We supply robots to line builders, who bolt them into their own cells for car-body work. They ask for a heavy six-axis robot arm that rides on a floor track and comes with a gripper for pressed floor panels.

1. Payload 360 kg including the gripper, with its centre of mass up to 150 mm in front of the tool face and 100 mm off its axis. Reach 2,826 mm, from the first axis to the wrist centre.
2. Track travel of at least 3.2 m at 1.3 m/s or more. The track fits a floor strip of 7.5 x 1.5 m and arrives in bed lengths of at most 2.5 m.
3. At least 80°/s on the three main axes and 100°/s on the wrist axes. Three-shift duty; axes average about 25°/s over a cycle.
4. The arm works all round its base, with no dead sector. The tool turns at least ±300° with air and fieldbus connected.
5. Repeatability ±0.1 mm.
6. Tool face to ISO 9409-1-200-6-M12. The panels weigh up to 40 kg, are 550 mm wide, and their front end stands 166 mm above the flat floor.
7. Supplies: 400 V three-phase, air at 6 bar, 24 V fieldbus. The control cabinet stands apart.
8. Arm protected to IP65; hall up to 45 °C.
9. If control is lost at full speed, the track and the three main axes must stop without harm to the main structure. Small pieces may be renewed afterwards.
10. The track's drive can be changed with the arm in place.
11. Total mass below 7 t.
12. 400 a year. A mid-priced machine: cost matters, but after uptime.
13. Our works is a foundry with machining and steel fabrication. We cut and harden gears, but can't grind their teeth.

**Design reasoning**

**What 360 kg asks of each joint**

The worst pose has link arm, forearm and wrist stretched out level. The payload then hangs 1,300 + 1,026 + 290 + 150 = 2,766 mm from A2, which makes 360 x 9.81 x 2.77 = 9.8 kNm. The arm's own weight adds about 12 by estimate, so A2 must hold 22 kNm. About A1 the tilt is some 29 kNm, against main bearings rated at 34.

**Choices that shape the machine**

| Question | Taken | Turned down | Why it loses |
|---|---|---|---|
| Moving the carriage | rack and pinion | ball screw | with 40 mm lead it must turn at 1,950 rpm; a 50 mm screw 3.2 m long whips below that |
| Weight on A2 | gas-over-oil cylinder | motor and reducer alone | 22 kNm against a reducer rated at 15 |
| | | steel spring | 54 kN rising to 68 over 240 mm means squeezing it by 0.93 m beforehand |
| Wrist motors | behind the elbow | at the wrist | 48 kg moved 1.5 m forward takes 0.7 kNm, about half of A3's reserve |
| End of A1 | lever that tips over | fixed block | a 70 mm pin and a 70 mm block at radius 284 lose 28° of the circle |
| Air and bus to the tool | rotary feed-through | hose clamped to the flange | the hose winds up and limits A6 |
| Main structure | ductile iron | aluminium | bends about 2.4 times as far at equal section |

**A balancer that has to leave the motor under 9 kNm**

The cylinder has a 90 mm bore and a 55 mm rod, so 3,986 mm² of ring area. At 170 bar it pulls 67.8 kN. With the link arm level, its pin 215 mm from A2 gives a lever of 210 mm: 14.2 kNm. Upright, the pin is on dead centre and the cylinder adds no torque; with the forearm level, A2 then holds 8.1 kNm alone. Leaning back 40° is worse, as the cylinder then pulls forward with 9.4 kNm: 8.1 − 13.9 x sin 40° + 9.4 = 8.6. Gas filled at 20 °C and warmed to 45 °C makes that about 9.4, above the motor's 9.0. The gas charge must come down, and has yet to be worked out for this pose and the level one together. Pressure is estimated to peak at 235 bar at 55 °C; a disc bursts at 300. The barrel's plain wall then sees 72 MPa.

**Motor, reducer and load, axis by axis**

Two motor sizes serve all seven drives: 48 Nm and 16 Nm at standstill. Efficiency is taken as 85%, and 80% in the wrist.

| Axis | Asked, kNm | Motor through gearing | Reducer at 5 rpm | Speed | Motor rpm |
|---|---|---|---|---|---|
| A1 | acceleration only | 48 x 221 x 0.85 = 9.0 | 15 | 100°/s | 3,680 |
| A2 | 22 − 14.2 = 7.8 level; 8.1 upright; 8.6 leaning back, 9.4 at 45 °C | 9.0 | 15 | 90°/s | 3,320 |
| A3 | 8.1 | 48 x 237 x 0.85 = 9.7 | 9.7 | 90°/s | 3,560 |
| A4 | 1.7 | 16 x 189 x 0.8 = 2.4 | 2.7 | 120°/s | 3,780 |
| A5 | 1.7 | 2.4 | 2.2 | 110°/s | 3,470 |
| A6 | 360 x 9.81 x 0.1 = 0.35 | 16 x 121 x 0.8 = 1.5 | 1.39 | 160°/s | 3,230 |

The brief's average of 25°/s is 4.2 rpm, so the 5 rpm ratings apply. At 15 rpm A3 falls to 7 kNm and A5 to 1.6. Constant fast work at full reach would therefore shorten their life.

**Three shafts through one forearm**

Two concentric tubes and a solid shaft carry A4, A5 and A6 forward from the three rear motors. A4 and A5 pass 33:77 spur pairs first. In the wrist, mitre gears turn A5 and A6 into the two cheeks, where three equal spur gears bridge 220 mm. Each shaft is sealed against the next, so wrist, A4 reducer and rear gear room keep their own oil. These seals run on hardened lands.

**A track that travels in pieces**

Three welded beds of 2,100 mm are joined by splice plates. Rails and racks are 1,575 mm long, so they bridge the joints. At each of the carriage's four legs a roller runs on top of the rail, one under it and one on its side. The energy chain lies between the rails and adds no width.

The 48 Nm motor, a 12:1 gearbox and a pinion of 47.7 mm pitch radius push with 48 x 12 x 0.85 / 0.0477 = 10 kN. Eight screws and two pull dowels hold the gearbox from below, so it leaves past the carriage's end.

**Where crash energy goes**

- Track: ½ x 3,500 x 1.45² = 3.7 kJ, plus the drive's rated push, makes 5.2 kJ. Each hydraulic buffer takes 7. At the drive's peak push of 22 kN the sum is 3.7 + 22 x 0.15 = 7.0, which leaves nothing over: a larger buffer must be chosen, or that peak ruled out, before release.
- A1: a pin under the column tips a lever against a steel tube. An overrun of an estimated 12.4 kJ folds the tube by 43 mm at 290 kN; it is then renewed. Travel ends at ±186.5°.
- A2 and A3: polyamide buffers on steel pins take an estimated 6.7 and 2.2 kJ and are renewed.

**Pieces and how they are made**

At 400 a year, patterns and core boxes pay, but dies for pieces this large don't.

| Pieces | Material | Process and what it asks |
|---|---|---|
| Carriage, base, column, link arm, forearm, motor plate, wrist, swing housing | ductile iron | sand cast; draft, 3 mm stock on machined faces |
| Wrist side covers | aluminium A356 | sand cast, faced, drilled |
| Track bed | steel S235 | sawn and cut, welded, then rail seats milled |
| Ten spur gears | 16MnCr5 | turned, hobbed, case hardened, bores ground |
| Drive tubes; shafts | C45; 42CrMo4 | turned; seats and seal lands ground |
| Balancer barrel, piston, rod | S355, cast iron, 42CrMo4 | turned; rod chromed |
| Crush tubes; buffers; stop pins | S355; PA6; 42CrMo4 | sawn; turned; turned and ground |
| Guards, connector box, brackets | sheet steel | laser cut, folded or rolled |
| Gripper frame; booms | S235; aluminium 6063 | welded tube; drilled extrusion |

Motors, reducers, mitre gears, bearings, rails, racks, rollers, chain, track buffers and accumulators are bought.

**Cables round A1 and hose to the tool**

Two bundles make rolling loops inside a drum 920 mm across and 426 high. The loop's radius is about 180 mm, but near the clamps the cables may flex as if on 90 to 120. A 17.5 mm motor cable wants about 131. A curved shelf and a heavy jacket ease this, but it remains the weakest point of the cabling. Before release the drum's clamps need guides that keep every motor cable on 131 mm or more; their shape has to be found on a trial drum turned through A1's full range, and may cost drum height.

The wrist hose runs through a guide on the forearm, where a 60 N spring reel draws it back. From the feed-through, air and bus reach the gripper's valves.

**A gripper for a panel with a raised end**

Six cups of 70 mm inside width hold 6 x 3,848 mm² x 0.07 MPa = 1.6 kN, four times the weight of a 40 kg panel. Two clamps grip the raised front flange and two grip the long edges.

**Assembly and service**

Anchor and splice the bed, then fit rails, carriage and drive. Base, A1 reducer, column, link arm, balancer and forearm follow. The wrist is built on a bench and slides in with its shafts. Cables go in as their holders are ready; gripper and guards come last. Gauge cartridges zero the arm's axes; a setting pin zeroes the track.

**Check against the brief**

| Need | Verdict |
|---|---|
| 360 kg | holding torque met by estimate at the stated average speed, with little to spare on A2, so its motor's rating at 45 °C is to be tested; missed on A2 when it leans back at 45 °C, until the balancer's charge is lowered; tilt on the bearings of the A3 to A6 reducers to be tested |
| Reach 2,826 mm | met: 500 + 1,300 + 1,026 mm |
| Travel, track speed | met: 3,600 mm in use, 1.45 m/s |
| Strip; bed length | met: 6.44 x 1.30 m over buffers and feet; 2.1 m |
| Axis speeds; three-shift duty | speeds met by the gearing: 90°/s and 110°/s at the slowest; motors are ordered for 3,800 rpm, where those of 48 Nm draw at least 48 x 398 / (1.73 x 400) = 28 A at standstill. Drives of 23 A would fall 5 A short, so theirs give 32 A, at which full speed takes 345 V of the 400. Their 10 mm² cores are sized for 23 A: whether they bear 32 A in the bundle at 45 °C has still to be worked out, and thicker cables would want wider bends in the drum. Three-shift life is missed by the cables in the drum until their clamps have guides, and is otherwise to be tested |
| All-round work; tool turn | met: ±185°; ±350° |
| ±0.1 mm | to be tested |
| Tool face | met: pilot, threads, pin hole and rim. A rim of 230 mm would hold the screws but fall 20 short of the standard's 250, so it is turned to 250; the hose bracket and A6's gauge bar stand 1 mm clear of it |
| Panel | sizes met: the front jaws close 166 mm above the cups' plane, the side jaws over edges 275 mm from the middle; grip met by calculation, 1.6 kN against 0.39; hold at full acceleration to be tested |
| Supplies | met: drives on 400 V three-phase, clamps and ejectors on 6 bar, valves and sensors on the 24 V fieldbus; the cabinet is joined only by cables |
| IP65; 45 °C | 45 °C missed on A2 until the balancer's charge is lowered; otherwise to be tested |
| Stop after lost control | to be tested, once the track has a larger buffer or its drive's peak push is ruled out |
| Drive change | met: once its screws and pins are drawn from below, the drive moves 12 mm off the rack, whose teeth are 9 deep, and out past the carriage's end |
| Below 7 t | met by estimate: 5.5 to 6 t |
| Cost | not costed |

Two more points stay open. The unground spur gears run at up to 20 m/s and will be louder than ground ones. Their noise and tooth load are to be measured; if either is too high, the gears must be bought ground. The hose's draw at the ends of A4 must be tried on the first machine.

The guides for the drum's clamps aren't in the model yet.

design.py (build123d, millimetres) builds the pieces and their assembly, and ends with product, the parts list, where each made piece names the folder of its shop programs. Its other words: bodies: what moves as one, the first standing still; joins: how the copies of a body hold; joints: a tree, each at 0 in the pose drawn; stops: copies that meet at the end of a range; loops: pins that close a linkage; couples: gears, screws, belts and cables; followers: pushed along until they touch; cables: drawn only; order: each copy with the way it comes from, and how far; show: about six seconds of the product at work; stands: false if it is held, hung or bolted down; mounted: what a wall, door or bench holds; limp: a chain's hinge; pushed: stays until it is moved on; part_of: the larger machine; yearly: how many are made in a year; spec: the ratings, loads, sizes and flows of such a product; drives: what moves each axis; tools: tool points with their payload; harnesses: wires and cables with their ends, holds and runs, cut to length. Part 1 of 6:

FILE: design.py
"""Heavy six-axis robot, 360 kg payload and 2,826 mm reach, on a floor track, with a panel gripper."""
import math
from bisect import bisect
from collections import defaultdict
from dataclasses import dataclass
from functools import cache
from itertools import accumulate, cycle

from build123d import *


X, Y, Z = Vector(1, 0, 0), Vector(0, 1, 0), Vector(0, 0, 1)
ON_BASE = (Align.CENTER, Align.CENTER, Align.MIN)
CUT = Mode.SUBTRACT

# ---------------------------------------------------------------- Axes
BASE_FACE = 700
SHOULDER_OUT, SHOULDER_UP = 500, 1045
LINK_LENGTH = 1300
ELBOW_DROP = 55
FOREARM_LENGTH = 1025
FLANGE_OUT = 290
SHOULDER = Vector(-SHOULDER_OUT, 0, BASE_FACE + SHOULDER_UP)
ELBOW = SHOULDER + Z * LINK_LENGTH
WRIST = ELBOW - X * FOREARM_LENGTH - Z * ELBOW_DROP
FLANGE = WRIST - Z * FLANGE_OUT
TRAVEL = (-1250, 2450)  # from buffer to buffer; the controller keeps 50 clear of each, and the chain follows to -1430, past the buffer's full stroke
RANGES = {"A1": (-185, 185), "A2": (-40, 110), "A3": (-190, 54), "A4": (-350, 350), "A5": (-210, 30), "A6": (-350, 350)}  # from A2 -90, A3 +90, A5 +90

# ---------------------------------------------------------------- Shop standards
STOCK = 3  # on the machined faces of castings
DRAFT = 1.5
LEAD = 0.5  # lead-in chamfer
TIGHT = 0.015  # a press seat's shaft over its bore
SLIP = 0.04  # a spigot under its bore
PRINT = 60  # length of core prints
RELIEF = 6  # width of a rounded thread relief
# Screws are grade 12.9 on the reducers and the balancer and 8.8 elsewhere, and go in with threadlocker.
# Joint faces and through threads of the oil rooms, and the threads of the air ways, get anaerobic sealant. 42CrMo4 is bought quenched and tempered.
PITCH = {3: 0.5, 4: 0.7, 5: 0.8, 6: 1, 8: 1.25, 10: 1.5, 12: 1.75, 16: 2, 20: 2.5, 24: 3}
CLEARANCE = {3: 3.4, 4: 4.5, 5: 5.5, 6: 6.6, 8: 9, 10: 11, 12: 13.5, 16: 17.5, 20: 22, 24: 26}
CAP_HEAD = {3: (5.5, 2.5), 4: (7, 3), 5: (8.5, 4), 6: (10, 5), 8: (13, 6), 10: (16, 8), 12: (18, 10), 16: (24, 14), 20: (30, 17)}  # ISO 4762: head, key
PULLER = {16: 8, 25: 16}  # ISO 8735: the thread in a pin's end
COUNTERBORE = {6: 12, 8: 15, 10: 18, 12: 22, 16: 28, 20: 34, 24: 50}


def frame(origin, normal, x_dir=None):
    normal = Vector(normal).normalized()
    return Plane(origin=origin, z_dir=normal, x_dir=x_dir or (X if abs(normal.X) < 1e-9 else Z if abs(normal.Z) < 1e-9 else Y))


def level(z, way=1):
    return frame(Z * z, Z * way)


def side(y):
    """The plane of a side view at y."""
    return Plane.XZ.offset(-y)


def shifted(plane, x=0, y=0, z=0):
    return frame(plane.from_local_coords((x, y, z)), plane.z_dir, plane.x_dir)


def flipped(plane):
    return frame(plane.origin, -plane.z_dir, plane.x_dir)


def within(place, plane):
    """A plane of a piece, once the piece stands at its place (a point or a plane)."""
    return Plane((place.location if isinstance(place, Plane) else Pos(place)) * plane.location)


def polar(radius, angle):
    return radius * math.cos(math.radians(angle)), radius * math.sin(math.radians(angle))


def radial(radius, angle, z):
    return frame((*polar(radius, angle), z), (*polar(1, angle), 0), Z)


def circle_of(diameter, count, start=None):
    return tuple(polar(diameter / 2, (180 / count if start is None else start) + 360 * k / count) for k in range(count))


def corners(x, y):
    return tuple(dict.fromkeys([(x, y), (-x, y), (-x, -y), (x, -y)]))


def row(count, pitch, y=0):
    return tuple(((k - (count - 1) / 2) * pitch, y) for k in range(count))


# ---------------------------------------------------------------- Features
def revolved(points):
    """A solid of revolution about z from (radius, z) corners."""
    with BuildPart() as solid:
        with BuildSketch(Plane.XZ):
            Polygon(*points, align=None)
        revolve(axis=Axis.Z)
    return solid.part


@dataclass
class Holes:
    """Drilled holes under a face. With a pitch they are tapped to that depth; blind ones end in the drill's point."""
    face: Plane
    d: float
    depth: float
    spots: tuple = ((0, 0),)
    pitch: float = 0
    blind: bool = False
    reamed: bool = False
    above: float = 0  # metal that may stand over the face
    flat: bool = False

    @property
    def drill(self):
        return round(self.d - self.pitch + 1e-6, 1) if self.pitch else self.d - 0.2 if self.reamed else self.d

    @property
    def drilled(self):
        return self.depth + (math.ceil(3 * self.pitch) if self.blind else 0)

    @property
    def point(self):
        """Drills over 25 have a flat end."""
        return self.drill / 2 / math.tan(math.radians(59)) * (self.drill <= 25 and not self.flat)

    def tool(self):
        r, core = self.d / 2, self.drill / 2
        tip = list(dict.fromkeys([(core, -self.depth), (core, -self.drilled)])) if core < r else []
        end = [*tip, (0, -self.drilled - self.point)] if self.blind else [(0, -self.depth)]
        return revolved([(0, self.above), (r, self.above), (r, -self.depth), *end])


def tapped(face, d, depth, spots=((0, 0),), blind=True, above=0):
    return Holes(face, d, depth, spots, PITCH[d], blind, above=above)


@dataclass
class Seat:
    """A round machined floor with the wall over it. cored: the casting is open to this diameter; floor: the floor is faced in to this one."""
    name: str
    face: Plane
    d: float
    high: float = STOCK + 1
    cored: float = 0
    floor: float = None
    spots: tuple = ((0, 0),)
    fit: bool = False  # H7, with a lead-in
    spigot: bool = False  # what lies inside the cored diameter stays

    def tool(self):
        r, inner = self.d / 2, self.cored / 2 * self.spigot
        mouth = [(r, self.high - LEAD), (r + LEAD, self.high)] if self.fit else [(r, self.high)]
        return revolved([(inner, 0), (r, 0), *mouth, (inner, self.high)])


@dataclass
class Flat:
    """A milled face or window, with the cutter's radius in its corners."""
    name: str
    face: Plane
    length: float
    width: float
    high: float = STOCK + 1
    spots: tuple = ((0, 0),)
    corner: float = 10
    cored: bool = False

    def tool(self):
        with BuildPart() as solid:
            with BuildSketch():
                RectangleRounded(self.length, self.width, self.corner)
            extrude(amount=self.high)
        return solid.part


def machine(*features):
    """Cuts holes, seats and flats from the piece that is being built."""
    for feature in features:
        tool = feature.tool()
        with Locations(feature.face), Locations(*feature.spots):
            add(tool, mode=CUT)


@dataclass
class Bolting:
    """A pattern of screws. Its plane is the joint face, with z toward the heads."""
    spots: tuple
    d: int
    grip: float
    length: int

    def clear(self, joint, below=0):
        return Holes(joint.offset(self.grip), CLEARANCE[self.d], self.grip + below, self.spots)

    def sunk(self, joint, high, d=None):
        return Seat("screw head seats", joint.offset(self.grip), d or COUNTERBORE[self.d], high, spots=self.spots)

    def threads(self, joint, through=None):
        return tapped(joint, self.d, through or math.ceil(self.length - self.grip + 2 * PITCH[self.d]), self.spots, blind=not through)


@dataclass
class Dowels:
    """Parallel pins across a joint, half in each side."""
    spots: tuple
    d: int
    length: int

    def holes(self, face):
        return Holes(face, self.d, self.length / 2 + 1, self.spots, blind=True, reamed=True)

    def mating(self, joint):
        """The holes of the piece that lies on the joint."""
        return Holes(flipped(joint), self.d, self.length / 2 + 1, tuple((x, -y) for x, y in self.spots), blind=True, reamed=True)


@dataclass
class Round:
    """A turned piece along z. Steps are (diameter, to z), or (diameter, to z, diameter there) for a cone."""
    start: float
    outer: tuple
    inner: tuple = ()
    grooves: tuple = ()  # diameter, from, to
    threads: tuple = ()  # diameter, from the tip, to the relief, pitch
    reliefs: tuple = ()  # full-radius grooves: diameter, middle

    @property
    def end(self):
        return self.outer[-1][1]

    def contour(self, inside=False):
        steps, way = (self.inner or ((0, self.end),), -1) if inside else (self.outer, 1)
        points, z = [], self.start
        for k, (d, to, *cone) in enumerate(steps):
            before = way * (d - steps[k - 1][-1 if len(steps[k - 1]) > 2 else 0]) if k else 9
            after = way * ((cone or [d])[0] - steps[k + 1][0]) if k + 1 < len(steps) else 9
            r, sharp = d / 2, bool(cone) or not d
            points += [(r, z)] if sharp or before <= 2 * LEAD else [(r - way * LEAD, z), (r, z + LEAD)]
            points += [((cone or [d])[0] / 2, to)] if sharp or after <= 2 * LEAD else [(r, to - LEAD), (r - way * LEAD, to)]
            z = to
        return list(dict.fromkeys(points))

    def section(self):
        with BuildSketch(Plane.XZ) as half:
            Polygon(*self.contour(), *self.contour(True)[::-1], align=None)
            for d, z0, z1 in self.grooves:
                with Locations((d / 2, z0)):
                    Rectangle(d, z1 - z0, align=Align.MIN, mode=CUT)
            for d, z in self.reliefs:
                with Locations((d, z)):
                    SlotOverall(d, RELIEF, mode=CUT)
        return half.sketch


@dataclass
class Key:
    """A DIN 6885 parallel key on the +x side of its shaft; the second of a pair lies opposite."""
    width: float
    height: float
    depth: float
    length: float

    @property
    def name(self):
        return f"Key {self.width}x{self.height}x{self.length}"

    def seat(self, shaft, z, out=X):
        return Keyseat(frame(out * (shaft / 2 - self.depth) + Z * z, out, Z), self)

    def reach(self, shaft):
        return shaft / 2 - self.depth + self.height + 0.3

    def way(self, shaft, z0, z1, count=1):
        """Cuts the keyways from the hub that is being built."""
        with Locations((0, 0, z0)), PolarLocations(0, count):
            Box(self.reach(shaft), self.width, z1 - z0, align=(Align.MIN, Align.CENTER, Align.MIN), mode=CUT)


@dataclass
class Keyseat:
    face: Plane
    key: Key
    spots: tuple = ((0, 0),)

    def tool(self):
        return make_key(self.key)


@dataclass
class Gear:
    """Involute teeth of 20 degrees, one of them on +x."""
    module: float
    teeth: int
    width: float
    backlash: float = 0.15

    @property
    def radius(self):
        return self.module * self.teeth / 2

    @property
    def outside(self):
        return self.module * (self.teeth + 2)

    def outline(self):
        pressure = math.radians(20)
        base, root, tip = self.radius * math.cos(pressure), self.radius - 1.25 * self.module, self.outside / 2

        def flank(r, tooth, way):
            roll = math.acos(min(1, base / r))
            half = (math.pi * self.module / 2 - self.backlash) / (2 * self.radius) + math.tan(pressure) - pressure - math.tan(roll) + roll
            return polar(r, 360 * tooth / self.teeth + way * math.degrees(half))

        radii = [root + (tip - root) * k / 5 for k in range(6)]
        edges = []
        for k in range(self.teeth):
            edges += [Edge.make_spline([Vector(flank(r, k, -1)) for r in radii]), Edge.make_line(flank(tip, k, -1), flank(tip, k, 1)),
                      Edge.make_spline([Vector(flank(r, k, 1)) for r in radii[::-1]]), Edge.make_line(flank(root, k, 1), flank(root, k + 1, -1))]
        return Face(Wire(edges))


@dataclass
class Folded:
    """A strip folded along a path (its middle line, in x and y), and centred on z = 0. The inside radius is 1.5 thicknesses."""
    path: tuple
    thickness: float
    width: float

    @property
    def radius(self):
        return 1.5 * self.thickness

    def section(self, plane=Plane.XY):
        with BuildSketch(plane) as strip:
            with BuildLine():
                FilletPolyline(*self.path, radius=self.radius + self.thickness / 2)
            trace(line_width=self.thickness)
        return strip.sketch


def channel(across, high, thickness, width):
    """A U of these outside sizes that stands on y = 0."""
    x = (across - thickness) / 2
    return Folded(((-x, high), (-x, thickness / 2), (x, thickness / 2), (x, high)), thickness, width)


@dataclass
class Tray:
    """A sheet with four walls folded up, by its outside sizes."""
    length: float
    width: float
    high: float
    thickness: float

    def channels(self):
        corner = 5 * self.thickness + 1
        return channel(self.length, self.high, self.thickness, self.width - corner), channel(self.width, self.high, self.thickness, self.length - corner)

    def fold(self):
        for strip, plane in zip(self.channels(), (Plane.XZ, Plane.YZ)):
            extrude(strip.section(plane), strip.width / 2, both=True)


def boss(face, d, length, stock=STOCK, spots=((0, 0),), draft=DRAFT):
    """A cast boss behind a face, with its machining stock."""
    solid = revolved([(0, stock), (d / 2, stock), (d / 2 + (length + stock) * math.tan(math.radians(draft)), -length), (0, -length)])
    with Locations(face), Locations(*spots):
        add(solid)


def pocket(floor, d, depth, spots=((0, 0),)):
    """A cast pocket over a floor, d across at its mouth."""
    solid = revolved([(0, 0), (d / 2 - depth * math.tan(math.radians(2)), 0), (d / 2, depth), (0, depth)])
    with Locations(floor), Locations(*spots):
        add(solid, mode=CUT)


def rod(face, d, length, mode=Mode.ADD, spots=((0, 0),)):
    with Locations(face), Locations(*spots):
        Cylinder(d / 2, length, align=ON_BASE, mode=mode)


def block(x, y, z, mode=Mode.ADD):
    with Locations((x[0], y[0], z[0])):
        Box(x[1] - x[0], y[1] - y[0], z[1] - z[0], align=Align.MIN, mode=mode)


def teardrop(plane, first, r1, second, r2):
    """Two circles and the tangents between them."""
    a, b = Vector(first), Vector(second)
    heading = math.degrees(math.atan2((b - a).Y, (b - a).X))
    spread = math.degrees(math.acos((r1 - r2) / (b - a).length))
    on_a, on_b = (lambda t: a + Vector(polar(r1, heading + t))), (lambda t: b + Vector(polar(r2, heading + t)))
    with BuildSketch(plane) as outline:
        with BuildLine():
            ThreePointArc(on_a(spread), on_a(180), on_a(-spread))
            Line(on_a(-spread), on_b(-spread))
            ThreePointArc(on_b(-spread), on_b(0), on_b(spread))
            Line(on_b(spread), on_a(spread))
        make_face()
    return outline.sketch


def rounded_polygon(plane, points, radius):
    with BuildSketch(plane) as outline:
        Polygon(*points, align=None)
        if radius:
            fillet(outline.vertices(), radius)
    return outline.sketch


def mirrored(half):
    return [*half, *((-x, y) for x, y in half[::-1] if x)]


# ---------------------------------------------------------------- Lofted links
def section(x, y0, y1, z0, z1, n, mid, slope, side):
    """The outline across X at x: y0 to y1 wide at height mid, z0 to z1 high. n: 2 an ellipse, 3 full, 6 nearly square; (above, below) if they differ. Both halves lean in from mid by slope, the draft."""
    y, half, edges = (y0 + y1) / 2, (y1 - y0) / 2, []
    for high, power in zip((z1 - mid, z0 - mid), n if isinstance(n, tuple) else (n, n)):
        if abs(high) < 1e-6:
            edges.append(Edge.make_line((x, y1, mid), (x, y0, mid)))
            continue
        lean = min(slope * abs(high), 0.6 * half)
        turns = [k * math.pi / 400 for k in range(401)]
        rise = [abs(math.sin(t)) ** (2 / power) if 0 < k < 400 else 0 for k, t in enumerate(turns)]
        fine = [Vector(x, y + (half - lean * r) * math.copysign(abs(math.cos(t)) ** (2 / power), math.cos(t)), mid + high * r) for t, r in zip(turns, rise)]
        run = [0, *accumulate((b - a).length for a, b in zip(fine, fine[1:]))]
        spots = [(bisect(run, s := run[-1] * k / 12) - 1, s) for k in range(1, 12)]
        points = [fine[0], *(fine[i] + (fine[i + 1] - fine[i]) * ((s - run[i]) / (run[i + 1] - run[i])) for i, s in spots), fine[-1]]
        ways = [Vector(0, -lean, way * high).normalized() * (run[-1] / 12) for way in (1, -1)]
        edges.append(Edge.make_spline(points, ways, parameters=list(range(13)), scale=False))
    return Wire([edges[side < 0], Edge.make_line((x, y0, mid), (x, y1, mid))] if side else edges)


def rounded(s, depth, how):
    """Rows that close the end s over depth: a "dome", a barrel about "y" or "z" (which narrows at its tip, for draft), or "flat" with an edge of that radius."""
    x, y0, y1, z0, z1, n, mid = s
    y, out = (y0 + y1) / 2, []
    for f in (0.12, 0.2, 0.3, 0.4, 0.5, 0.6, 0.7, 0.8, 0.87, 0.93, 0.97, 0.99, 1):
        fy, fz = {"dome": (f, f), "y": (1, f), "z": (f, 1 - (1 - f) ** 4 * 1.3), "flat": (1, 1)}[how]
        edge = abs(depth) * (1 - f) * (how == "flat")
        out.append((x + depth * (1 - math.sqrt(1 - f * f)), y + (y0 - y) * fy + edge, y + (y1 - y) * fy - edge, mid + (z0 - mid) * fz + edge, mid + (z1 - mid) * fz - edge, n, mid))
    return out


def even(rows):
    """Rows at even steps, on curves that pass through the given ones and never overshoot them: a loft through uneven sections bulges."""
    flat = [(*r[:5], *(r[5] if isinstance(r[5], tuple) else (r[5], r[5])), r[6]) for r in rows]
    steps = [math.hypot(b[0] - a[0], max(abs(v - u) for u, v in zip(a[1:5], b[1:5]))) for a, b in zip(flat, flat[1:])]
    rates = [[(v - u) / h for u, v in zip(a, b)] for a, b, h in zip(flat, flat[1:], steps)]
    slopes = [rates[0], *([2 * p * q / (p + q) if p * q > 0 else 0 for p, q in zip(a, b)] for a, b in zip(rates, rates[1:])), rates[-1]]
    out, count = [], min(max(round(sum(steps) / 15), 20), 40)
    for i in range(count):
        s, k = i * sum(steps) / (count - 1), 0
        while k < len(steps) - 1 and s > steps[k]:
            s, k = s - steps[k], k + 1
        t, h = s / steps[k], steps[k]
        r = [(1 + 2 * t) * (1 - t) ** 2 * a + t * (1 - t) ** 2 * h * p + t * t * (3 - 2 * t) * b + t * t * (t - 1) * h * q for a, b, p, q in zip(flat[k], flat[k + 1], slopes[k], slopes[k + 1])]
        out.append((*r[:5], (r[5], r[6]), r[7]))
    return out


def laid(rows, wall, start, end, past):
    rows = [(*r[:5], r[5] if len(r) > 5 else 2.5, r[6] if len(r) > 6 else (r[3] + r[4]) / 2) for r in rows]
    if wall:
        slope = lambda k, i: (rows[min(k + 1, len(rows) - 1)][i] - rows[max(k - 1, 0)][i]) / (rows[min(k + 1, len(rows) - 1)][0] - rows[max(k - 1, 0)][0])
        rows = [(r[0], *(r[i] + wall * math.hypot(1, slope(k, i)) * (1 if i % 2 else -1) for i in range(1, 5)), *r[5:]) for k, r in enumerate(rows)]
    for way, how in ((1, start), (-1, end)):
        first, rest = (rows[0], rows[1:]) if way > 0 else (rows[-1], rows[-2::-1])
        first = (first[0] + way * (wall if how else -past * bool(wall)), *first[1:])
        rows = ((rounded(first, way * max(how[0] - wall, 1), how[1]) if how else [first]) + rest)[::way]
    return even(rows)


def body(rows, wall=0.0, start=None, end=None, side=0, past=1.0, draft=1.5, at=Plane.XY):
    """A smooth solid along X through rows (x, y0, y1, z0, z1, n, mid); n and mid may be left off; mid = z0 (a flat bottom) is for solid bodies with square or dome ends only.
    start, end: (depth, "dome", "y", "z" or "flat") closes that end inside the first or last x, round or with an edge radius, and the next row lies further in than depth; None cuts it square and leaves it open.
    With wall: the room inside, which runs past an open end. side: 1 or -1 gives only what lies above or below mid; a room then reaches 1 past it, so that a half shell is the one less the other. at: where X, Y and Z lie."""
    rows = [(*r[:6], r[6] - side * bool(wall)) for r in laid(rows, wall, start, end, past)]
    near = [(rows[max(k - 1, 0)], rows[min(k + 1, len(rows) - 1)]) for k in range(len(rows))]
    steep = [min(math.hypot(1, max(abs(b[1] - a[1]), abs(b[2] - a[2])) / (b[0] - a[0])), 4) for a, b in near]
    return Solid.make_loft([at * section(*r, math.tan(math.radians(draft)) * s, side) for r, s in zip(rows, steep)])


# ---------------------------------------------------------------- Motors, reducers, bearings, keys
@dataclass
class Motor:
    """A servo motor: flange face on z = 0, shaft along +z, sockets on +x."""
    name: str
    rating: str
    flange: float
    across: float
    length: float
    pilot: float
    screws: Bolting
    shaft: float
    sockets: tuple  # behind the face: power, resolver
    kg: float
    plugs: tuple = ("M23", "M23")
    shaft_length: float = 80
    socket_height: float = 22


@dataclass
class Reducer:
    """A two-stage cycloidal reducer with its main bearings and lip seal: back of the case's flange on z = 0, output toward +z."""
    name: str
    rating: str
    ratio: float
    flange_d: float
    flange: float
    spigot: float
    rear: float
    front: float
    output_d: float
    proud: float
    pilot: float
    bore: float
    case: Bolting
    output: Bolting
    kg: float
    through: bool = False  # the output's screws come through from behind
    seats: tuple = ()  # steps of the bore from behind, for the input's seal and bearing

    @property
    def face(self):
        return self.flange + self.front + self.proud


@dataclass
class Roller:
    """A stud-type track roller: shoulder on z = 0, stud toward +z."""
    name: str
    rating: str
    ring: float
    width: float
    stud: int
    length: float
    seat: float
    nut: float
    recess: tuple  # for the nut: diameter, depth
    z: float
    kg: float

    @property
    def spots(self):
        return row(2, 2 * ROLLER_X, self.z)

    @property
    def boss(self):
        return self.stud + 22


PILOT = 5
MOTOR_KEY, COUPLING_KEY, PINION_KEY = Key(10, 8, 5, 56), Key(10, 8, 5, 36), Key(16, 10, 6, 63)
SMALL_KEY, TUBE_KEY = Key(6, 6, 3.5, 16), Key(6, 4, 2.2, 20)  # the low form suits the thin walls
MOTOR_KEY_AT = 48
DRAW_BOLT = Bolting(((0, 0),), 12, 10, 35)  # holds an input gear against the end of a main motor's shaft, in its DIN 332 centre thread
# Flanges to IEC 60072: FF215 and FF165
MAIN_MOTOR = Motor("Main motor", "AC servo motor 400 V 8 kW 48 Nm 3,800 rpm with 24 V spring brake and resolver", 200, 220, 380, 180, Bolting(circle_of(215, 4), 12, 16, 35), 38, (236, 296), 44, ("M40", "M23"))
WRIST_MOTOR = Motor("Wrist motor", "AC servo motor 400 V 4 kW 16 Nm 3,800 rpm with 24 V spring brake and resolver", 155, 152, 245, 130, Bolting(circle_of(165, 4), 10, 14, 30), 32, (70, 155), 16)
SHAFT_END = level(MAIN_MOTOR.shaft_length)
MOTOR_SOCKETS = {"M23": 28, "M40": 46}
ROOT_SCREWS = tuple(polar(134, middle + way * (9 + 13 * k)) for middle in (0, 180) for way in (1, -1) for k in range(4))  # above and below the cheeks, beside the oil plugs
MAIN = Reducer("Main reducer", "cycloidal reducer 221:1, 15 kNm at 5 rpm, 11 kNm at 15 rpm, main bearings for a tilt of 34 kNm, 68 at peak", 221, 500, 50, 420, 60, 70, 380, 10, 260, 62, Bolting(circle_of(464, 16), 16, 50, 80), Bolting(circle_of(320, 12), 20, 60, 90), 165)
ELBOW_GEAR = Reducer("A3 reducer", "cycloidal reducer 237:1, 9.7 kNm at 5 rpm, 7 kNm at 15 rpm", 237, 395, 40, 330, 55, 50, 295, 8, 190, 32, Bolting(circle_of(366, 16), 12, 40, 60), Bolting(circle_of(245, 12), 16, 55, 80), 98)
ROLL_GEAR = Reducer("A4 reducer", "hollow cycloidal reducer 81:1, 2.7 kNm at 5 rpm, 1.96 kNm at 15 rpm, sealed at both ends", 81, 288, 24, 230, 73, 18, 205, 5, 130, 86, Bolting(ROOT_SCREWS, 10, 24, 40), Bolting(circle_of(170, 8), 12, 100, 120), 28, True, ((100, -59.5), (90, -48.5)))
BEND_GEAR = Reducer("A5 reducer", "cycloidal reducer 81:1, 2.2 kNm at 5 rpm, 1.6 kNm at 15 rpm", 81, 238, 24, 196, 30, 30, 170, 6, 90, 36, Bolting(circle_of(217, 10), 10, 24, 40), Bolting(circle_of(130, 8), 12, 70, 90), 20, True, ((43, 38), (42, 52)))
TURN_GEAR = Reducer("A6 reducer", "cycloidal reducer 121:1, 1.39 kNm at 5 rpm, 1 kNm at 15 rpm", 121, 222, 25, 178, 50, 16, 155, 6, 80, 42, Bolting(circle_of(200, 10, 0), 10, 25, 40), Bolting(circle_of(120, 8), 12, 8, 25), 15)
REDUCERS = (MAIN, ELBOW_GEAR, ROLL_GEAR, BEND_GEAR, TURN_GEAR)
ORING_AT, ORING_CORD = 14, 3  # on each reducer's spigot
INPUT_HUB, INPUT_GAP = 60, 8
SEAL_D, SEAL_WIDTH = 85, 10
ELBOW_SEAL, TUBE_SEAL = (30, 52, 7), (75, 100, 8)  # shaft, outside, width: they keep the forearm dry
# The three concentric shafts are sealed one against the other, so that wrist, A4 reducer and rear gear room each keep their own oil
ROOT_SEAL, STUB_SEAL, INNER_SEAL, PLATE_SEAL = (56, 72, 8), (25, 37, 7), (60, 75, 8), (55, 72, 7)
BEARINGS = {"6004": (20, 42, 12, 69), "6204": (20, 47, 14, 106), "6904": (20, 37, 9, 36), "6910": (50, 72, 12, 130), "6911": (55, 80, 13, 190), "6014": (70, 110, 20, 600), "6814": (70, 90, 10, 140),
            "NNF5010": (50, 80, 40, 760)}  # bore, outside, width, grams
PLUG_D, PLUG_PITCH, PLUG_LENGTH = 16, 1.5, 10
# Bore, height and wall. Each grips its own bundle: the heavy conduits of bore 36 and 40 are 47.8 and 53 outside, the sleeved bundles about 45, 51 and 27.
HOLDERS = {"Conduit holder": (48, 40), "Large conduit holder": (53, 40), "Bundle clamp": (45, 40), "Chain clamp": (51, 40),
           "Hose holder": (48, 55), "Hose guide ring": (84, 55), "Cable clamp": (27, 30), "Hose clip": (14, 30), "Slim bundle clamp": (45, 40, 4), "Slim conduit holder": (48, 40, 4)}
DRUM_PAIR, ARM_PAIR = ("Bundle clamp", "Conduit holder"), ("Large conduit holder", "Conduit holder")  # for the robot's cable set and the tool supply
ROOF_PAIR = ("Slim bundle clamp", "Slim conduit holder")
HOLDER_STUD = 12
# At full speed, reach and payload, with the rotor, an overrun brings 12.4 kJ to the stop of A1, 6.7 to A2 and 2.2 to A3. Each stop bears its drive's peak unharmed; a crash is taken by a piece that is then renewed.
# A1: a steel tube folds by 43 at 290 kN, which is 200 kN at the pin. A2 and A3: polyamide flows from 70 MPa on, by 32 up to 290 kN and by 12 up to 220 kN. The pins see 430 MPa at most, the cast lugs 140.
STOP_D, STOP_SOCKET, STOP_BOSS, LUG_GAP = 70, 90, 104, 6
STOP_PIN = Round(-STOP_SOCKET, ((STOP_D + 3 * TIGHT, 0), (STOP_D - 2, 60)))
BUFFER_D, BUFFER_SEAT, BUFFER_SCREW = 55, frame((21, 0, 31), X), Bolting(((0, 0),), 8, 8, 20)
BUFFER_SLEEVE = (8.4, 12, BUFFER_SCREW.grip)  # the screw tightens on steel, not on the polyamide
BUFFERS = {name: Round(0, ((BUFFER_D, length),)) for name, length in (("Stop buffer", 70), ("Short stop buffer", 40))}
STOP_PIN_CUTS = [Flat("buffer seat", shifted(BUFFER_SEAT, 10), BUFFER_D + 22, STOP_D + 20, STOP_D / 2 - BUFFER_SEAT.origin.X), BUFFER_SCREW.threads(BUFFER_SEAT)]
STOP_PIN_HOLES = [tapped(level(STOP_PIN.end), 12, 14)]  # for a puller
# Each axis has a gauge cartridge on one link, whose pin drops into a notch of the other at zero
GAUGE_REACH, GAUGE_PLAY = {"Gauge cartridge": 22, "Long gauge cartridge": 48}, 1
GAUGE_HOLDER = GAUGE_REACH["Gauge cartridge"]
GAUGE_POST = Round(-20, ((16 + 2 * TIGHT, 0), (GAUGE_HOLDER, 40)))
GAUGE_POST_HOLE = tapped(frame((GAUGE_HOLDER / 2, 0, 28), X), 8, GAUGE_HOLDER, blind=False)
GAUGE_BAR = (116, 22, 25)
GAUGE_SCREWS, GAUGE_BAR_STEP = Bolting(((26, 0), (49, 0)), 6, GAUGE_BAR[2], 35), GAUGE_BAR[2] - GAUGE_HOLDER
GAUGE_BAR_CUTS = [tapped(frame((-47, 0, GAUGE_BAR[2]), Z), 8, GAUGE_HOLDER, blind=False), GAUGE_SCREWS.clear(level(0)), Flat("step", frame((-30, 0, GAUGE_BAR_STEP), -Z), 80, 44, GAUGE_BAR_STEP)]


def stop_socket(face, sunk=0):
    return [Seat("stop boss", face.offset(-sunk), STOP_BOSS + 8, max(sunk, STOCK + 1)), Seat("stop socket", face.offset(-STOP_SOCKET), STOP_D, STOP_SOCKET - sunk, fit=True)]


def stop_place(hub, buffer, radius, angle, way):
    """Of a stop pin whose buffer has its tip at this radius and angle, and looks round the hub this way."""
    look = hub.x_dir.rotate(Axis((0, 0, 0), hub.z_dir), angle + 90 * way)
    return frame(shifted(hub, *polar(radius, angle)).origin - look * (BUFFERS[buffer].end + BUFFER_SEAT.origin.X), hub.z_dir, look)


def stop_lug(top, radius, ends):
    """A cast arc from the parting up to top, whose ends the buffers strike."""
    with BuildSketch(top) as outline:
        with BuildLine():
            CenterArc((0, 0), radius, ends[0], ends[1] - ends[0])
        trace(line_width=BUFFER_D + 1)
        fillet(outline.vertices(), 5)
    return extrude(outline.sketch, top.origin.Y, dir=-Y, taper=-DRAFT, mode=Mode.PRIVATE)


def notch(face):
    return Holes(face, 8, 1, blind=True)


def gauge_pad(face):
    return [Flat("gauge pad", shifted(face, 34), 68, 34), GAUGE_SCREWS.threads(face)]


def gauge_radius(gear):
    """Of a gauge post that reads the spigot of this reducer's case."""
    return gear.spigot / 2 + GAUGE_PLAY + GAUGE_HOLDER / 2


def plug_hole(face, through, spots=((0, 0),), blind=False):
    return Holes(face, PLUG_D, through, spots, PLUG_PITCH, blind)


def holder_holes(face, spots, through=None):
    return tapped(face, 8, through or HOLDER_STUD + 3, spots, blind=not through)


def motor_seat(motor, face):
    return [Seat("motor pilot", face.offset(-PILOT), motor.pilot, PILOT, fit=True), motor.screws.threads(face)]


def seal_seat(face, wall):
    return [Seat("seal bore", face.offset(-SEAL_WIDTH), SEAL_D, SEAL_WIDTH, fit=True), Seat("shaft hole", face.offset(-wall), INPUT_HUB + 8, wall - SEAL_WIDTH)]


# ---------------------------------------------------------------- Track
BED_LENGTH, BED_CENTRES = 2100, (-1900, 200, 2300)
FOOT = (300, 1300, 20)
SLEEPER, SLEEPER_LENGTH, SLEEPER_AT = (200, 140, 10), 900, 600
SLEEPER_CAP = (188, 128, 10)  # closes the sleeper under the beam's outer web
BEAM, BEAM_Y = (260, 180, 10), 325
BEAM_TOP = FOOT[2] + SLEEPER[1] + BEAM[1]
STRIP_WIDTH, STRIP_HIGH, STRIP_Y, STRIP_RIB = 150, 20, 380, 5  # the seat covers the outer web; rack and rail lie against its rib
RAIL_WIDTH, RAIL_HIGH, RAIL_EDGE, RAIL_SCREW_Y = 120, 50, 490, 420
RAIL_Z = BEAM_TOP + STRIP_HIGH
RACK_PITCH, RACK_LINE, RACK_BACK, RACK_HIGH, RACK_SCREW_Y = 12.5, 299, 339, 40, 323
TRACK_PINION = Gear(RACK_PITCH / math.pi, 24, 40)
DECK_SHEET = (450, 4)
ANCHORS = Bolting(((100, 500), (-100, -490)), 20, FOOT[2], 120)
RAIL_LENGTH, RAIL_PITCH = 3 * BED_LENGTH // 4, BED_LENGTH / 8  # rails and racks bridge the joints of the bed
RAIL_CENTRES = [BED_CENTRES[1] + x for x, _ in row(len(BED_CENTRES) * BED_LENGTH // RAIL_LENGTH, RAIL_LENGTH)]
(RAIL_SCREWS, RACK_SCREWS), BED_SCREWS = ((Bolting(row(count, RAIL_PITCH, RAIL_SCREW_Y - STRIP_Y), 16, 33, 50), Bolting(row(2 * count, RAIL_PITCH / 2, RACK_SCREW_Y - STRIP_Y), 10, 29, 45))
                                          for count in (round(length / RAIL_PITCH) for length in (RAIL_LENGTH, BED_LENGTH)))
DUCT, DUCT_Y = channel(130, 100, 2, BED_LENGTH - 4), -585
DUCT_SCREWS = Bolting(row(2, 2 * SLEEPER_AT), 8, DUCT.thickness, 16)
# 3,500 kg at 1.45 m/s and the drive's push make 5.2 kJ, which a buffer takes with 41 kN: 110 MPa in its post.
POST, POST_BACK, POST_Y, BUMPER_Z = (120, 195, 50), 90, -260, 535
BUMPER_D, BUMPER_STROKE, BUMPER_LENGTH, BUMPER_SCREWS = 64, 150, 186, Bolting(corners(38, 38), 12, 16, 40)
STOP_PAD, STOP_FOOT = (400, 60, 30), (400, 140, 30)  # a stop unbolts, so that the carriage can run off the end
STOP_SCREWS = Bolting(tuple((x, 0) for x in (-175, -50, 5, 60, 115, 170)), 20, STOP_FOOT[2], 55)
STOP_PAD_HOLES, STOP_FOOT_HOLES = [STOP_SCREWS.threads(level(STOP_PAD[2]), STOP_PAD[2])], [STOP_SCREWS.clear(level(0))]
CHAIN_Y, CHAIN_WIDTH, CHAIN_HIGH, CHAIN_PITCH, CHAIN_FIXED = -70, 200, 80, 140, 1020
CHAIN_STILL, CHAIN_LOWER, CHAIN_BENT, CHAIN_LINKS = 10, 19, 6, 30  # links that never lift, links of the lower run, hinges of the bend, all links
CHAIN_WAYS = [(-X).rotate(Axis.Y, 180 / CHAIN_BENT * min(max(k + 1 - CHAIN_LOWER, 0), CHAIN_BENT)) for k in range(CHAIN_LINKS)]
CHAIN_PINS = list(accumulate((way * CHAIN_PITCH for way in CHAIN_WAYS), initial=Vector(CHAIN_FIXED + CHAIN_PITCH / 2, CHAIN_Y, BEAM_TOP + DECK_SHEET[1] + CHAIN_HIGH / 2)))
CHAIN_MOVING = CHAIN_PINS[-1] - X * CHAIN_PITCH / 2 - Z * CHAIN_HIGH / 2
CHAIN_SCREWS, CHAIN_HOLDER = Bolting(corners(0, 60), 8, 8, 20), ((60, 0),)
FOOT_HOLES = [ANCHORS.clear(level(0)), tapped(level(FOOT[2]), 8, FOOT[2], corners(0, DUCT_Y), blind=False)]
TRACK_EARTH, EARTH_COLLAR = frame((BED_CENTRES[-1] + SLEEPER_AT, -DUCT_Y, FOOT[2]), Z), 8
TRACK_ZERO = (560, BEAM_TOP + STRIP_HIGH / 2)  # at zero a setting pin passes through the carriage's leg into the rail seat
STRIP_FACES = [Flat(name, frame((0, y - STRIP_Y + way * width / 2, STRIP_HIGH), Z), BED_LENGTH + 44, width, STRIP_RIB)
               for name, y, way, width in (("rail seat", RAIL_EDGE - RAIL_WIDTH, 1, 96), ("rack seat", RACK_BACK, -1, 44))]
STRIP_HOLES = [*(screws.threads(level(STRIP_HIGH), STRIP_HIGH) for screws in BED_SCREWS),
               Holes(frame((BED_CENTRES[1] - TRACK_ZERO[0], STRIP_WIDTH / 2, STRIP_HIGH / 2), Y), 10, 15, blind=True, reamed=True)]
SPLICE, SPLICE_Z, SPLICE_SCREWS = (270, 100, 12), -18, Bolting(row(4, 70, 27) + row(4, 70, -27), 16, 12, 25)
SPLICE_HOLES = [SPLICE_SCREWS.clear(level(0))]
BEAM_HOLES = [tapped(frame((0, BEAM[0] / 2, SPLICE_Z), Y), SPLICE_SCREWS.d, BEAM[2], tuple((x - math.copysign(BED_LENGTH / 2, x), y) for x, y in SPLICE_SCREWS.spots), blind=False)]
DECK_FACE = frame((CHAIN_FIXED - BED_CENTRES[1], CHAIN_Y, DECK_SHEET[1]), Z)
DECK_HOLES = [Holes(DECK_FACE, CLEARANCE[8], DECK_SHEET[1], CHAIN_SCREWS.spots + CHAIN_HOLDER)]
POST_FACE = frame((0, BUMPER_Z - BEAM_TOP - STOP_PAD[2] - STOP_FOOT[2] - POST[1] / 2, POST[2]), Z)
POST_HOLES = [Holes(POST_FACE, BUMPER_D + 4, POST[2]), BUMPER_SCREWS.threads(POST_FACE)]

# Carriage, from the middle of its deck
CARRIAGE_AT = Z * BASE_FACE
CARRIAGE_END, CARRIAGE_SIDE, CARRIAGE_INSIDE, DECK = 580, 560, 500, 35
CARRIAGE_OUTLINE = ((200, -205), (325, -270), (340, -352), (455, -352), (462, -414), (CARRIAGE_END, -414), (CARRIAGE_END, -125), (385, STOCK))
CARRIAGE_ROOM = ((CARRIAGE_END + PRINT, -470), (CARRIAGE_END + PRINT, -200), (520, -200), (520, -125), (375, -DECK))
CARRIAGE_RECESS = ((305, -300), (305, -135), (170, -50))
ROLLER_X, ROLLER_SEAT, GUIDE_SEAT = 520, 494, 497  # the seats inside all four legs are milled in one set-up with the gearbox pad
ROLLER_WALL, GUIDE_WALL = CARRIAGE_SIDE - ROLLER_SEAT, CARRIAGE_SIDE - GUIDE_SEAT
TOP_ROLLER = Roller("Top roller", "NUKR90", 90, 35, 30, 63, 30, 46, (70, 22), RAIL_Z + RAIL_HIGH + 45.03 - BASE_FACE, 2)
LOW_ROLLER = Roller("Counter roller", "NUKRE62, set by its eccentric collar", 62, 28, 24, 49.5, 28, 36, (52, 30), RAIL_Z - 31.03 - BASE_FACE, 0.82)
ROLLERS = (TOP_ROLLER, LOW_ROLLER)
GUIDE_X, GUIDE_Z, GUIDE_WINDOW = 405, -280, (80, 96)
GUIDE_RING, GUIDE_FLANGE, GUIDE_SCREW_AT = 62, (104, 116), (26, 547)
GUIDE_Y = RAIL_EDGE + GUIDE_RING / 2 + 0.03
GUIDE_SCREWS = Bolting(tuple(spot for way in (1, -1) for spot in corners(GUIDE_X + way * GUIDE_SCREW_AT[0], GUIDE_SCREW_AT[1])), 8, 15, 25)
DRIVE = Vector(-287.5, RACK_LINE - TRACK_PINION.radius, -40)  # top of the gearbox
GEARBOX, GEARBOX_HIGH, DRIVE_AXIS, DRIVE_RATIO, PINION_SHAFT = 200, 230, 112, 12, 55
PINION_BLANK, PINION_SCREW = Round(0, ((TRACK_PINION.outside, TRACK_PINION.width), (80, 67)), ((PINION_SHAFT, 67),)), Bolting(((0, 0),), 10, 5, 25)
PINION_Z = RAIL_Z + 2 - BASE_FACE - DRIVE.Z
# Two pins fix the gearbox, and are drawn downward by their threads. The mesh is set by the side rollers' eccentrics, with a key from below.
GEARBOX_FLANGE, GEARBOX_SCREWS, GEARBOX_PINS = 280, Bolting(corners(80, 120) + corners(35, 120), 16, 25, 50), Dowels(corners(0, 120), 16, 50)
FELT_PINION, FELT_AXLE, FELT_AT = Gear(TRACK_PINION.module, 18, 36, 0), 12, 102  # it runs in mesh with the rack and oils both flanks
LUBRICATOR = frame((DRIVE.X + 67 * RACK_PITCH, RACK_LINE - FELT_PINION.radius, CARRIAGE_ROOM[1][1]), -Z, Y)
BASE_BOLTS = Bolting(corners(340, 470) + corners(340, 405), 24, 42, 75)
BASE_PINS = ((-270, 470), (270, 470))
BRACKET_SEAT = frame((-548, CHAIN_Y, -130), Z)
SHELF = CHAIN_MOVING.Z - BASE_FACE - BRACKET_SEAT.origin.Z
CHAIN_BRACKET = Folded(((18, 2.5), (-45, 2.5), (-45, SHELF - 2.5), (-290, SHELF - 2.5)), 5, CHAIN_WIDTH)
GUSSET = (110, 130, 5)
BRACKET_SCREWS = Bolting(corners(0, 70), 12, CHAIN_BRACKET.thickness, 25)
SHELF_FACE = frame((CHAIN_MOVING.X - BRACKET_SEAT.origin.X, 0, SHELF), Z)
CHAIN_BRACKET_HOLES = [BRACKET_SCREWS.clear(level(0)), Holes(SHELF_FACE, CLEARANCE[8], CHAIN_BRACKET.thickness, CHAIN_SCREWS.spots + CHAIN_HOLDER)]
CARRIAGE_SIDES = [frame(Y * way * CARRIAGE_SIDE, Y * way, X * -way) for way in (-1, 1)]
GUIDE_SILL = level(GUIDE_Z - GUIDE_WINDOW[1] / 2, -1)
LEG_SEATS = [Flat(name, frame(Y * way * y, Y * -way, X * way), *(size + 10 for size in sizes), STOCK, spots, 4) for way in (-1, 1)
             for name, y, sizes, spots in (("side roller seats", GUIDE_SEAT, GUIDE_FLANGE, row(2, 2 * GUIDE_X, GUIDE_Z)), *((f"{r.name} seats", ROLLER_SEAT, (r.boss, r.boss), r.spots) for r in ROLLERS))]
CARRIAGE_CUTS = [
    Flat("deck", level(0), 830, 2 * CARRIAGE_SIDE + 10),
    Flat("chain bracket seat", shifted(BRACKET_SEAT, -15), 76, CHAIN_WIDTH + 24, 60),
    Flat("gearbox pad", frame(DRIVE, -Z), GEARBOX + 14, GEARBOX_FLANGE + 34, 9), GEARBOX_SCREWS.threads(frame(DRIVE, -Z), -DRIVE.Z), GEARBOX_PINS.holes(frame(DRIVE, -Z)),
    tapped(LUBRICATOR, 12, 18), Holes(shifted(CARRIAGE_SIDES[0], TRACK_ZERO[0], TRACK_ZERO[1] - BASE_FACE), 10, ROLLER_WALL, reamed=True),
    GUIDE_SCREWS.sunk(GUIDE_SILL, 12), Holes(GUIDE_SILL.offset(28), 16, 28, corners(GUIDE_X, GUIDE_Y)),
    *(Flat("side roller windows", face.offset(-GUIDE_WALL - 1), *GUIDE_WINDOW, GUIDE_WALL + 1, row(2, 2 * GUIDE_X, GUIDE_Z), cored=True) for face in CARRIAGE_SIDES),
    *(Seat("roller nut recesses", face.offset(-roller.recess[1]), *roller.recess, spots=roller.spots) for face in CARRIAGE_SIDES for roller in ROLLERS),
    *(Holes(face.offset(-roller.recess[1]), roller.seat, ROLLER_WALL - roller.recess[1], roller.spots, reamed=True) for face in CARRIAGE_SIDES for roller in ROLLERS),
    GUIDE_SCREWS.clear(GUIDE_SILL), BASE_BOLTS.threads(level(0), DECK), Holes(level(0), 20, 20, BASE_PINS, blind=True, reamed=True), BRACKET_SCREWS.threads(BRACKET_SEAT)]

# ---------------------------------------------------------------- Base, from the middle of its underside
BASE_SQUARE, BASE_FOOT, BASE_WALL = 1050, 45, 20
SKIRT_R, SKIRT_TOP_R, SKIRT_HIGH = 490, 470, 160
DRUM_D, DRUM_HIGH, DRUM_SHEET, DRUM_GAP = 920, 426, 2, 14.5  # the gap at the rear, in degrees each way, takes the connector box
PEDESTAL_R, A1_SEAT = 256, 460
DRUM_SCREW_Z, DRUM_SCREW_ANGLES = 15, (-75, -25, 25, 75)
DRUM_SPAN, DRUM_MIDDLE = 179.8 - DRUM_GAP, 89.9 + DRUM_GAP / 2
DRUM_SCREWS = Bolting(((0, 0),), 6, DRUM_SHEET, 12)
DRUM_JOINTS = [radial(DRUM_D / 2 - DRUM_SHEET, way * DRUM_MIDDLE + angle, SKIRT_HIGH + DRUM_SCREW_Z) for way in (1, -1) for angle in DRUM_SCREW_ANGLES]
# The two bundles lie on the drum's floor and, outside the stop lever, under its roof, where two pairs of clamps hold what A1 never bends
LOOP_RADII, ROOF_RADII, LOOP_LOW, LOOP_TURNS, LOOP_HIGH = (325, 395), (368, 425), -55, (-165, -170), (-5, 35)
# A shelf carries them out of the first pair and curves down on a radius of 138. The robot's cable set has a heavy jacket in the drum, so that it rolls as one and doesn't kink
BEND_GUIDE = Folded(((-105, 1.5), *(tuple(p)[:2] for p in accumulate((Vector(polar(36, angle)) for angle in (15, 30, 45)), initial=Vector(30, 1.5)))), 3, 92)
BEND_GUIDE_R, BEND_GUIDE_SPACER = 389, (6.4, 10, 70)
BEND_GUIDE_SCREWS = Bolting(((-40, -4.5), (-92, 4.5)), 6, BEND_GUIDE_SPACER[2] + BEND_GUIDE.thickness, 90)
BEND_GUIDE_HOLES = [Holes(level(BEND_GUIDE.thickness), CLEARANCE[6], BEND_GUIDE.thickness, BEND_GUIDE_SCREWS.spots)]
PANEL = Tray(DRUM_HIGH, 220, 80, 5)
PANEL_AT = frame((BASE_SQUARE / 2, 0, SKIRT_HIGH + DRUM_HIGH / 2), -X, Z)
PANEL_SCREWS, PANEL_SCREW_IN = Bolting(corners(0, 70), 8, PANEL.thickness, 20), 35
POWER_SOCKET, DATA_SOCKET, BUS_SOCKET, AIR_SOCKET, EARTH_STUD = (70, -42), (70, 50), (-40, -75), (-40, -5), (-120, -20)
# The motor socket is a heavy-duty housing of size 32 B. Of its eight modules four take three 10 mm2 cores each, two take six of 2.5, one the twelve brake cores, and one is blank.
POWER_FLANGE, POWER_HOOD, POWER_CUTOUT = (124, 90), (94, 80), (82, 71)
POWER_SCREWS, SOCKET_OUT, SOCKET_IN = Bolting(corners(55, 32.5), 5, 5, 10), 26, 18
POWER_SHELL, POWER_GASKET = 40, (97, 86, 2)  # box and drum only guard: each socket is sealed in itself, and only jacketed cables leave it
PANEL_HOLES = [PANEL_SCREWS.clear(frame((-DRUM_HIGH / 2, 0, PANEL_SCREW_IN), X, Z)), Flat("power socket", level(0), *POWER_CUTOUT, PANEL.thickness, (POWER_SOCKET,), 3),
               POWER_SCREWS.threads(frame(POWER_SOCKET, -Z), PANEL.thickness), Holes(level(PANEL.thickness), 20, PANEL.thickness, (DATA_SOCKET, BUS_SOCKET, AIR_SOCKET), 1),
               Holes(level(PANEL.thickness), CLEARANCE[8], PANEL.thickness, (EARTH_STUD,))]
DRAIN = radial(PEDESTAL_R + 4, 180, A1_SEAT - 72)
# A1's trailing stop: the column's stop pin tips a lever over in a pocket of the base, against one of two crush tubes, which ends the turn at 186.5 degrees either way
LEVER_R, LEVER_ANGLE, LEVER_Z, LEVER_THICK = 275, 32, 230, 40
LEVER_LEAN, LEVER_CRASH = 21, 33  # on a tube; on the pocket's end, once the tube has folded
LEVER_FOOT, LEVER_HALF, LEVER_WAIST, LEVER_LENGTH = 32, 45, 160, 355
BUTTRESS = ((138, -85), (240, -54), (240, 54))  # along the pocket, and outward from its middle
LEVER_PIVOT, LEVER_WALL, LEVER_PIN = radial(LEVER_R, LEVER_ANGLE, LEVER_Z), 60, (25, 110)
LEVER_HOLES = [Holes(level(LEVER_THICK), LEVER_PIN[0] + 0.5, LEVER_THICK)]
POCKET_MOUTH, POCKET_WIDTH = frame((*polar(LEVER_R, LEVER_ANGLE), A1_SEAT - 5), Z, LEVER_PIVOT.z_dir), LEVER_THICK + 3
LEVER_SHIM = (LEVER_PIN[0], 35, 1.4)  # one on each side, chosen to suit the cast pocket
CRUSH_TUBE, CRUSH_LENGTH, CRUSH_AT, NICHE_WIDTH, NICHE_END = (LEVER_THICK, 60, 5), 80, 185, 68, 222
CRUSH_SCREW = Bolting(((CRUSH_LENGTH - 16, 0),), 6, CRUSH_TUBE[2], 16)
CRUSH_TUBE_HOLES = [Holes(level(CRUSH_TUBE[1]), COUNTERBORE[6], CRUSH_TUBE[2], CRUSH_SCREW.spots), CRUSH_SCREW.clear(level(0))]
CRUSH_SEATS = [shifted(frame(LEVER_PIVOT.origin, *(Z.rotate(Axis((0, 0, 0), LEVER_PIVOT.z_dir), way * angle) for angle in (LEVER_LEAN, LEVER_LEAN + 90))), LEVER_HALF + 0.03, 0, CRUSH_AT) for way in (-1, 1)]
BASE_CUTS = [
    Flat("feet", level(0, -1), 790, 170, STOCK + 1, corners(0, 445)),
    Seat("reducer face", level(A1_SEAT), 2 * PEDESTAL_R + 10, cored=MAIN.spigot - 10),
    Seat("reducer seat", level(A1_SEAT - 30), MAIN.spigot, 30, MAIN.spigot - 10, fit=True),
    Seat("guard seat", level(SKIRT_HIGH), DRUM_D + 40, 31, DRUM_D - 2 * DRUM_SHEET - SLIP, spigot=True),
    Flat("connector box seat", frame((480, 0, SKIRT_HIGH), Z), 124, 244, 31),
    BASE_BOLTS.sunk(level(0), 4),
    Seat("holder seats", level(BASE_FOOT - 2), 76, 3, spots=(FOOT_HOLDERS := row(2, 490, -485))),
    Seat("holder bosses", level(SKIRT_HIGH), 46, spots=(LOW_HOLDERS := tuple(polar(r, LOOP_LOW) for r in LOOP_RADII))),
    MAIN.case.threads(level(A1_SEAT)), BASE_BOLTS.clear(level(0)), Holes(level(BASE_FOOT), 20, BASE_FOOT, BASE_PINS, reamed=True),
    holder_holes(level(BASE_FOOT - 2), FOOT_HOLDERS), holder_holes(level(SKIRT_HIGH), LOW_HOLDERS, BASE_WALL + 2),
    tapped(PANEL_JOINT := frame((BASE_SQUARE / 2 - PANEL_SCREW_IN, 0, SKIRT_HIGH), Z), PANEL_SCREWS.d, PANEL_SCREWS.length, PANEL_SCREWS.spots),
    *(DRUM_SCREWS.threads(joint) for joint in DRUM_JOINTS), plug_hole(DRAIN, 14, blind=True), Holes(DRAIN, 10, 60),
    Holes(LEVER_PIVOT.offset(LEVER_WALL), *LEVER_PIN, blind=True, reamed=True, above=3), *(CRUSH_SCREW.threads(seat) for seat in CRUSH_SEATS)]

# ---------------------------------------------------------------- Rotating column, from A1 on its underside
COLUMN_AT = Z * (BASE_FACE + A1_SEAT + MAIN.face)
HEAD = (-SHOULDER_OUT, SHOULDER.Z - COLUMN_AT.Z)
PLATE_R, PLATE_LOW, PLATE_TOP, COLUMN_WALL, WELL_D = 458, 2, 42, 15, 398
POD = ((0, 269, -336, 442), (-90, 266, -332, 431), (-180, 263, -325, 401), (-260, 260, -308, 354), (-330, 256, -270, 291), (-385, 251, -212, 217), (-420, 240, -150, 150), (-440, 222, -95, 95))  # y, head radius, front and rear of the foot
POD_FOOT, POD_CREST = 22, 67
WINDOW, WINDOW_AT, WINDOW_LEAN = (215, 175), (-470, 457), -30
A2_SEAT = frame((HEAD[0], 30, HEAD[1]), Y)
A2_MOTOR_FACE = frame((HEAD[0], -70, HEAD[1]), -Y)
A1_MOTOR_FACE = level(MAIN.output.grip)
PIVOT, PIN_FACE_Y, PIN_D, PIN_DEPTH = (420, 270), 312, 50, 60
PIN_SCREW = Bolting(((0, 0),), 16, 126, 150)
TAIL_FACE = frame((PIVOT[0], PIN_FACE_Y, PIVOT[1]), Y)
A2_STOP_R, A2_LUG = 295, (-39.5, 14.5)
A1_STOP, A1_GAUGE = frame(polar(LEVER_R + 9, LEVER_ANGLE + 180), -Z, polar(1, LEVER_ANGLE + 180)), frame((*polar(204, 65), 39), Z)
CABLE_EYE, CABLE_SLOT = frame((-255, 0, 145), Y), (50, 368)
HIGH_HOLDERS = tuple(polar(r, -angle) for angle in LOOP_HIGH for r in ROOF_RADII)
TOP_HOLDERS, PLATE_SEAT, PLATE_UNDER = ((-170, 325), (-140, 392)), 32, 9
BEND_GUIDE_SEAT = frame((*polar(BEND_GUIDE_R, LOOP_HIGH[0]), PLATE_UNDER), -Z, polar(1, LOOP_HIGH[0] - 90))
RDC_BOX, RDC_ROOM, RDC_FLOOR, LID_SHEET, SPACER_HIGH = (232, 140, 40), (205, 122), 9, 4, 3

GASKET_LEDGE, GASKET = (5, 2), (4, 3)  # wide, high: the lid lands on the rim and squeezes the foam by a third
RDC_AT = frame((-312, 82, PLATE_SEAT), Z)
RDC_SCREWS, LID_SCREWS = Bolting(corners(90, 0), 5, RDC_FLOOR + 1, 20), Bolting(corners(111, 45), 4, LID_SHEET, 12)
RDC_FOOT = frame((0, 42, 0), Z)
BOARD, BOARD_AT, BOARD_SCREWS = (196, 76, 1.6), frame((0, -20, RDC_FLOOR + SPACER_HIGH), Z), Bolting(corners(94, 32) + ((26, -6), (-47, -4)), 3, SPACER_HIGH + 1.6, 8)
CHANNELS, CHANNEL_PITCH = 7, 26
GLAND_FACE = frame((0, RDC_BOX[1] / 2, BOARD_AT.origin.Z + 6), Y)
RDC_BOX_CUTS = [Flat("room", level(RDC_FLOOR), *RDC_ROOM, RDC_BOX[2] - RDC_FLOOR),
                Flat("gasket ledge", level(RDC_BOX[2] - GASKET_LEDGE[1]), *(size + 2 * GASKET_LEDGE[0] for size in RDC_ROOM), GASKET_LEDGE[1]),
                Holes(RDC_FOOT.offset(RDC_FLOOR), CLEARANCE[5], RDC_FLOOR, RDC_SCREWS.spots), BOARD_SCREWS.threads(BOARD_AT.offset(-SPACER_HIGH)), LID_SCREWS.threads(level(RDC_BOX[2])),
                GLAND_HOLES := Holes(GLAND_FACE, 12, (RDC_BOX[1] - RDC_ROOM[1]) / 2, row(CHANNELS, CHANNEL_PITCH), 1.5)]
RDC_LID_HOLES = [LID_SCREWS.clear(level(0))]
A2_PLUG = shifted(A2_MOTOR_FACE, 0, 122)
# A1 is filled beside its motor up to the mark on the vent's dipstick, 2 above the input seal's lip; the ring round the seal keeps 0.3 l of air
A1_AIR_ROOM, A1_PORTS = 10, row(2, 246, 20)  # vent, filler


def pin_seat(face, d):
    return [Seat("pin boss", face, d), Seat("pin bore", face.offset(-PIN_DEPTH), PIN_D, PIN_DEPTH, fit=True), PIN_SCREW.threads(face.offset(-PIN_DEPTH))]


def case_seat(gear, face, outside):
    """Face, register and oil room for a reducer's case."""
    return [Seat("reducer face", face, outside, cored=gear.spigot - 12),
            Seat("reducer seat", face.offset(-30), gear.spigot, 30, gear.spigot - 12, fit=True),
            Seat("oil room", face.offset(-gear.rear - 5), gear.spigot - 2, gear.rear - 25, gear.spigot - 16),
            Seat("seal boss", face.offset(-gear.rear - 5), SEAL_D + 40), gear.case.threads(face)]
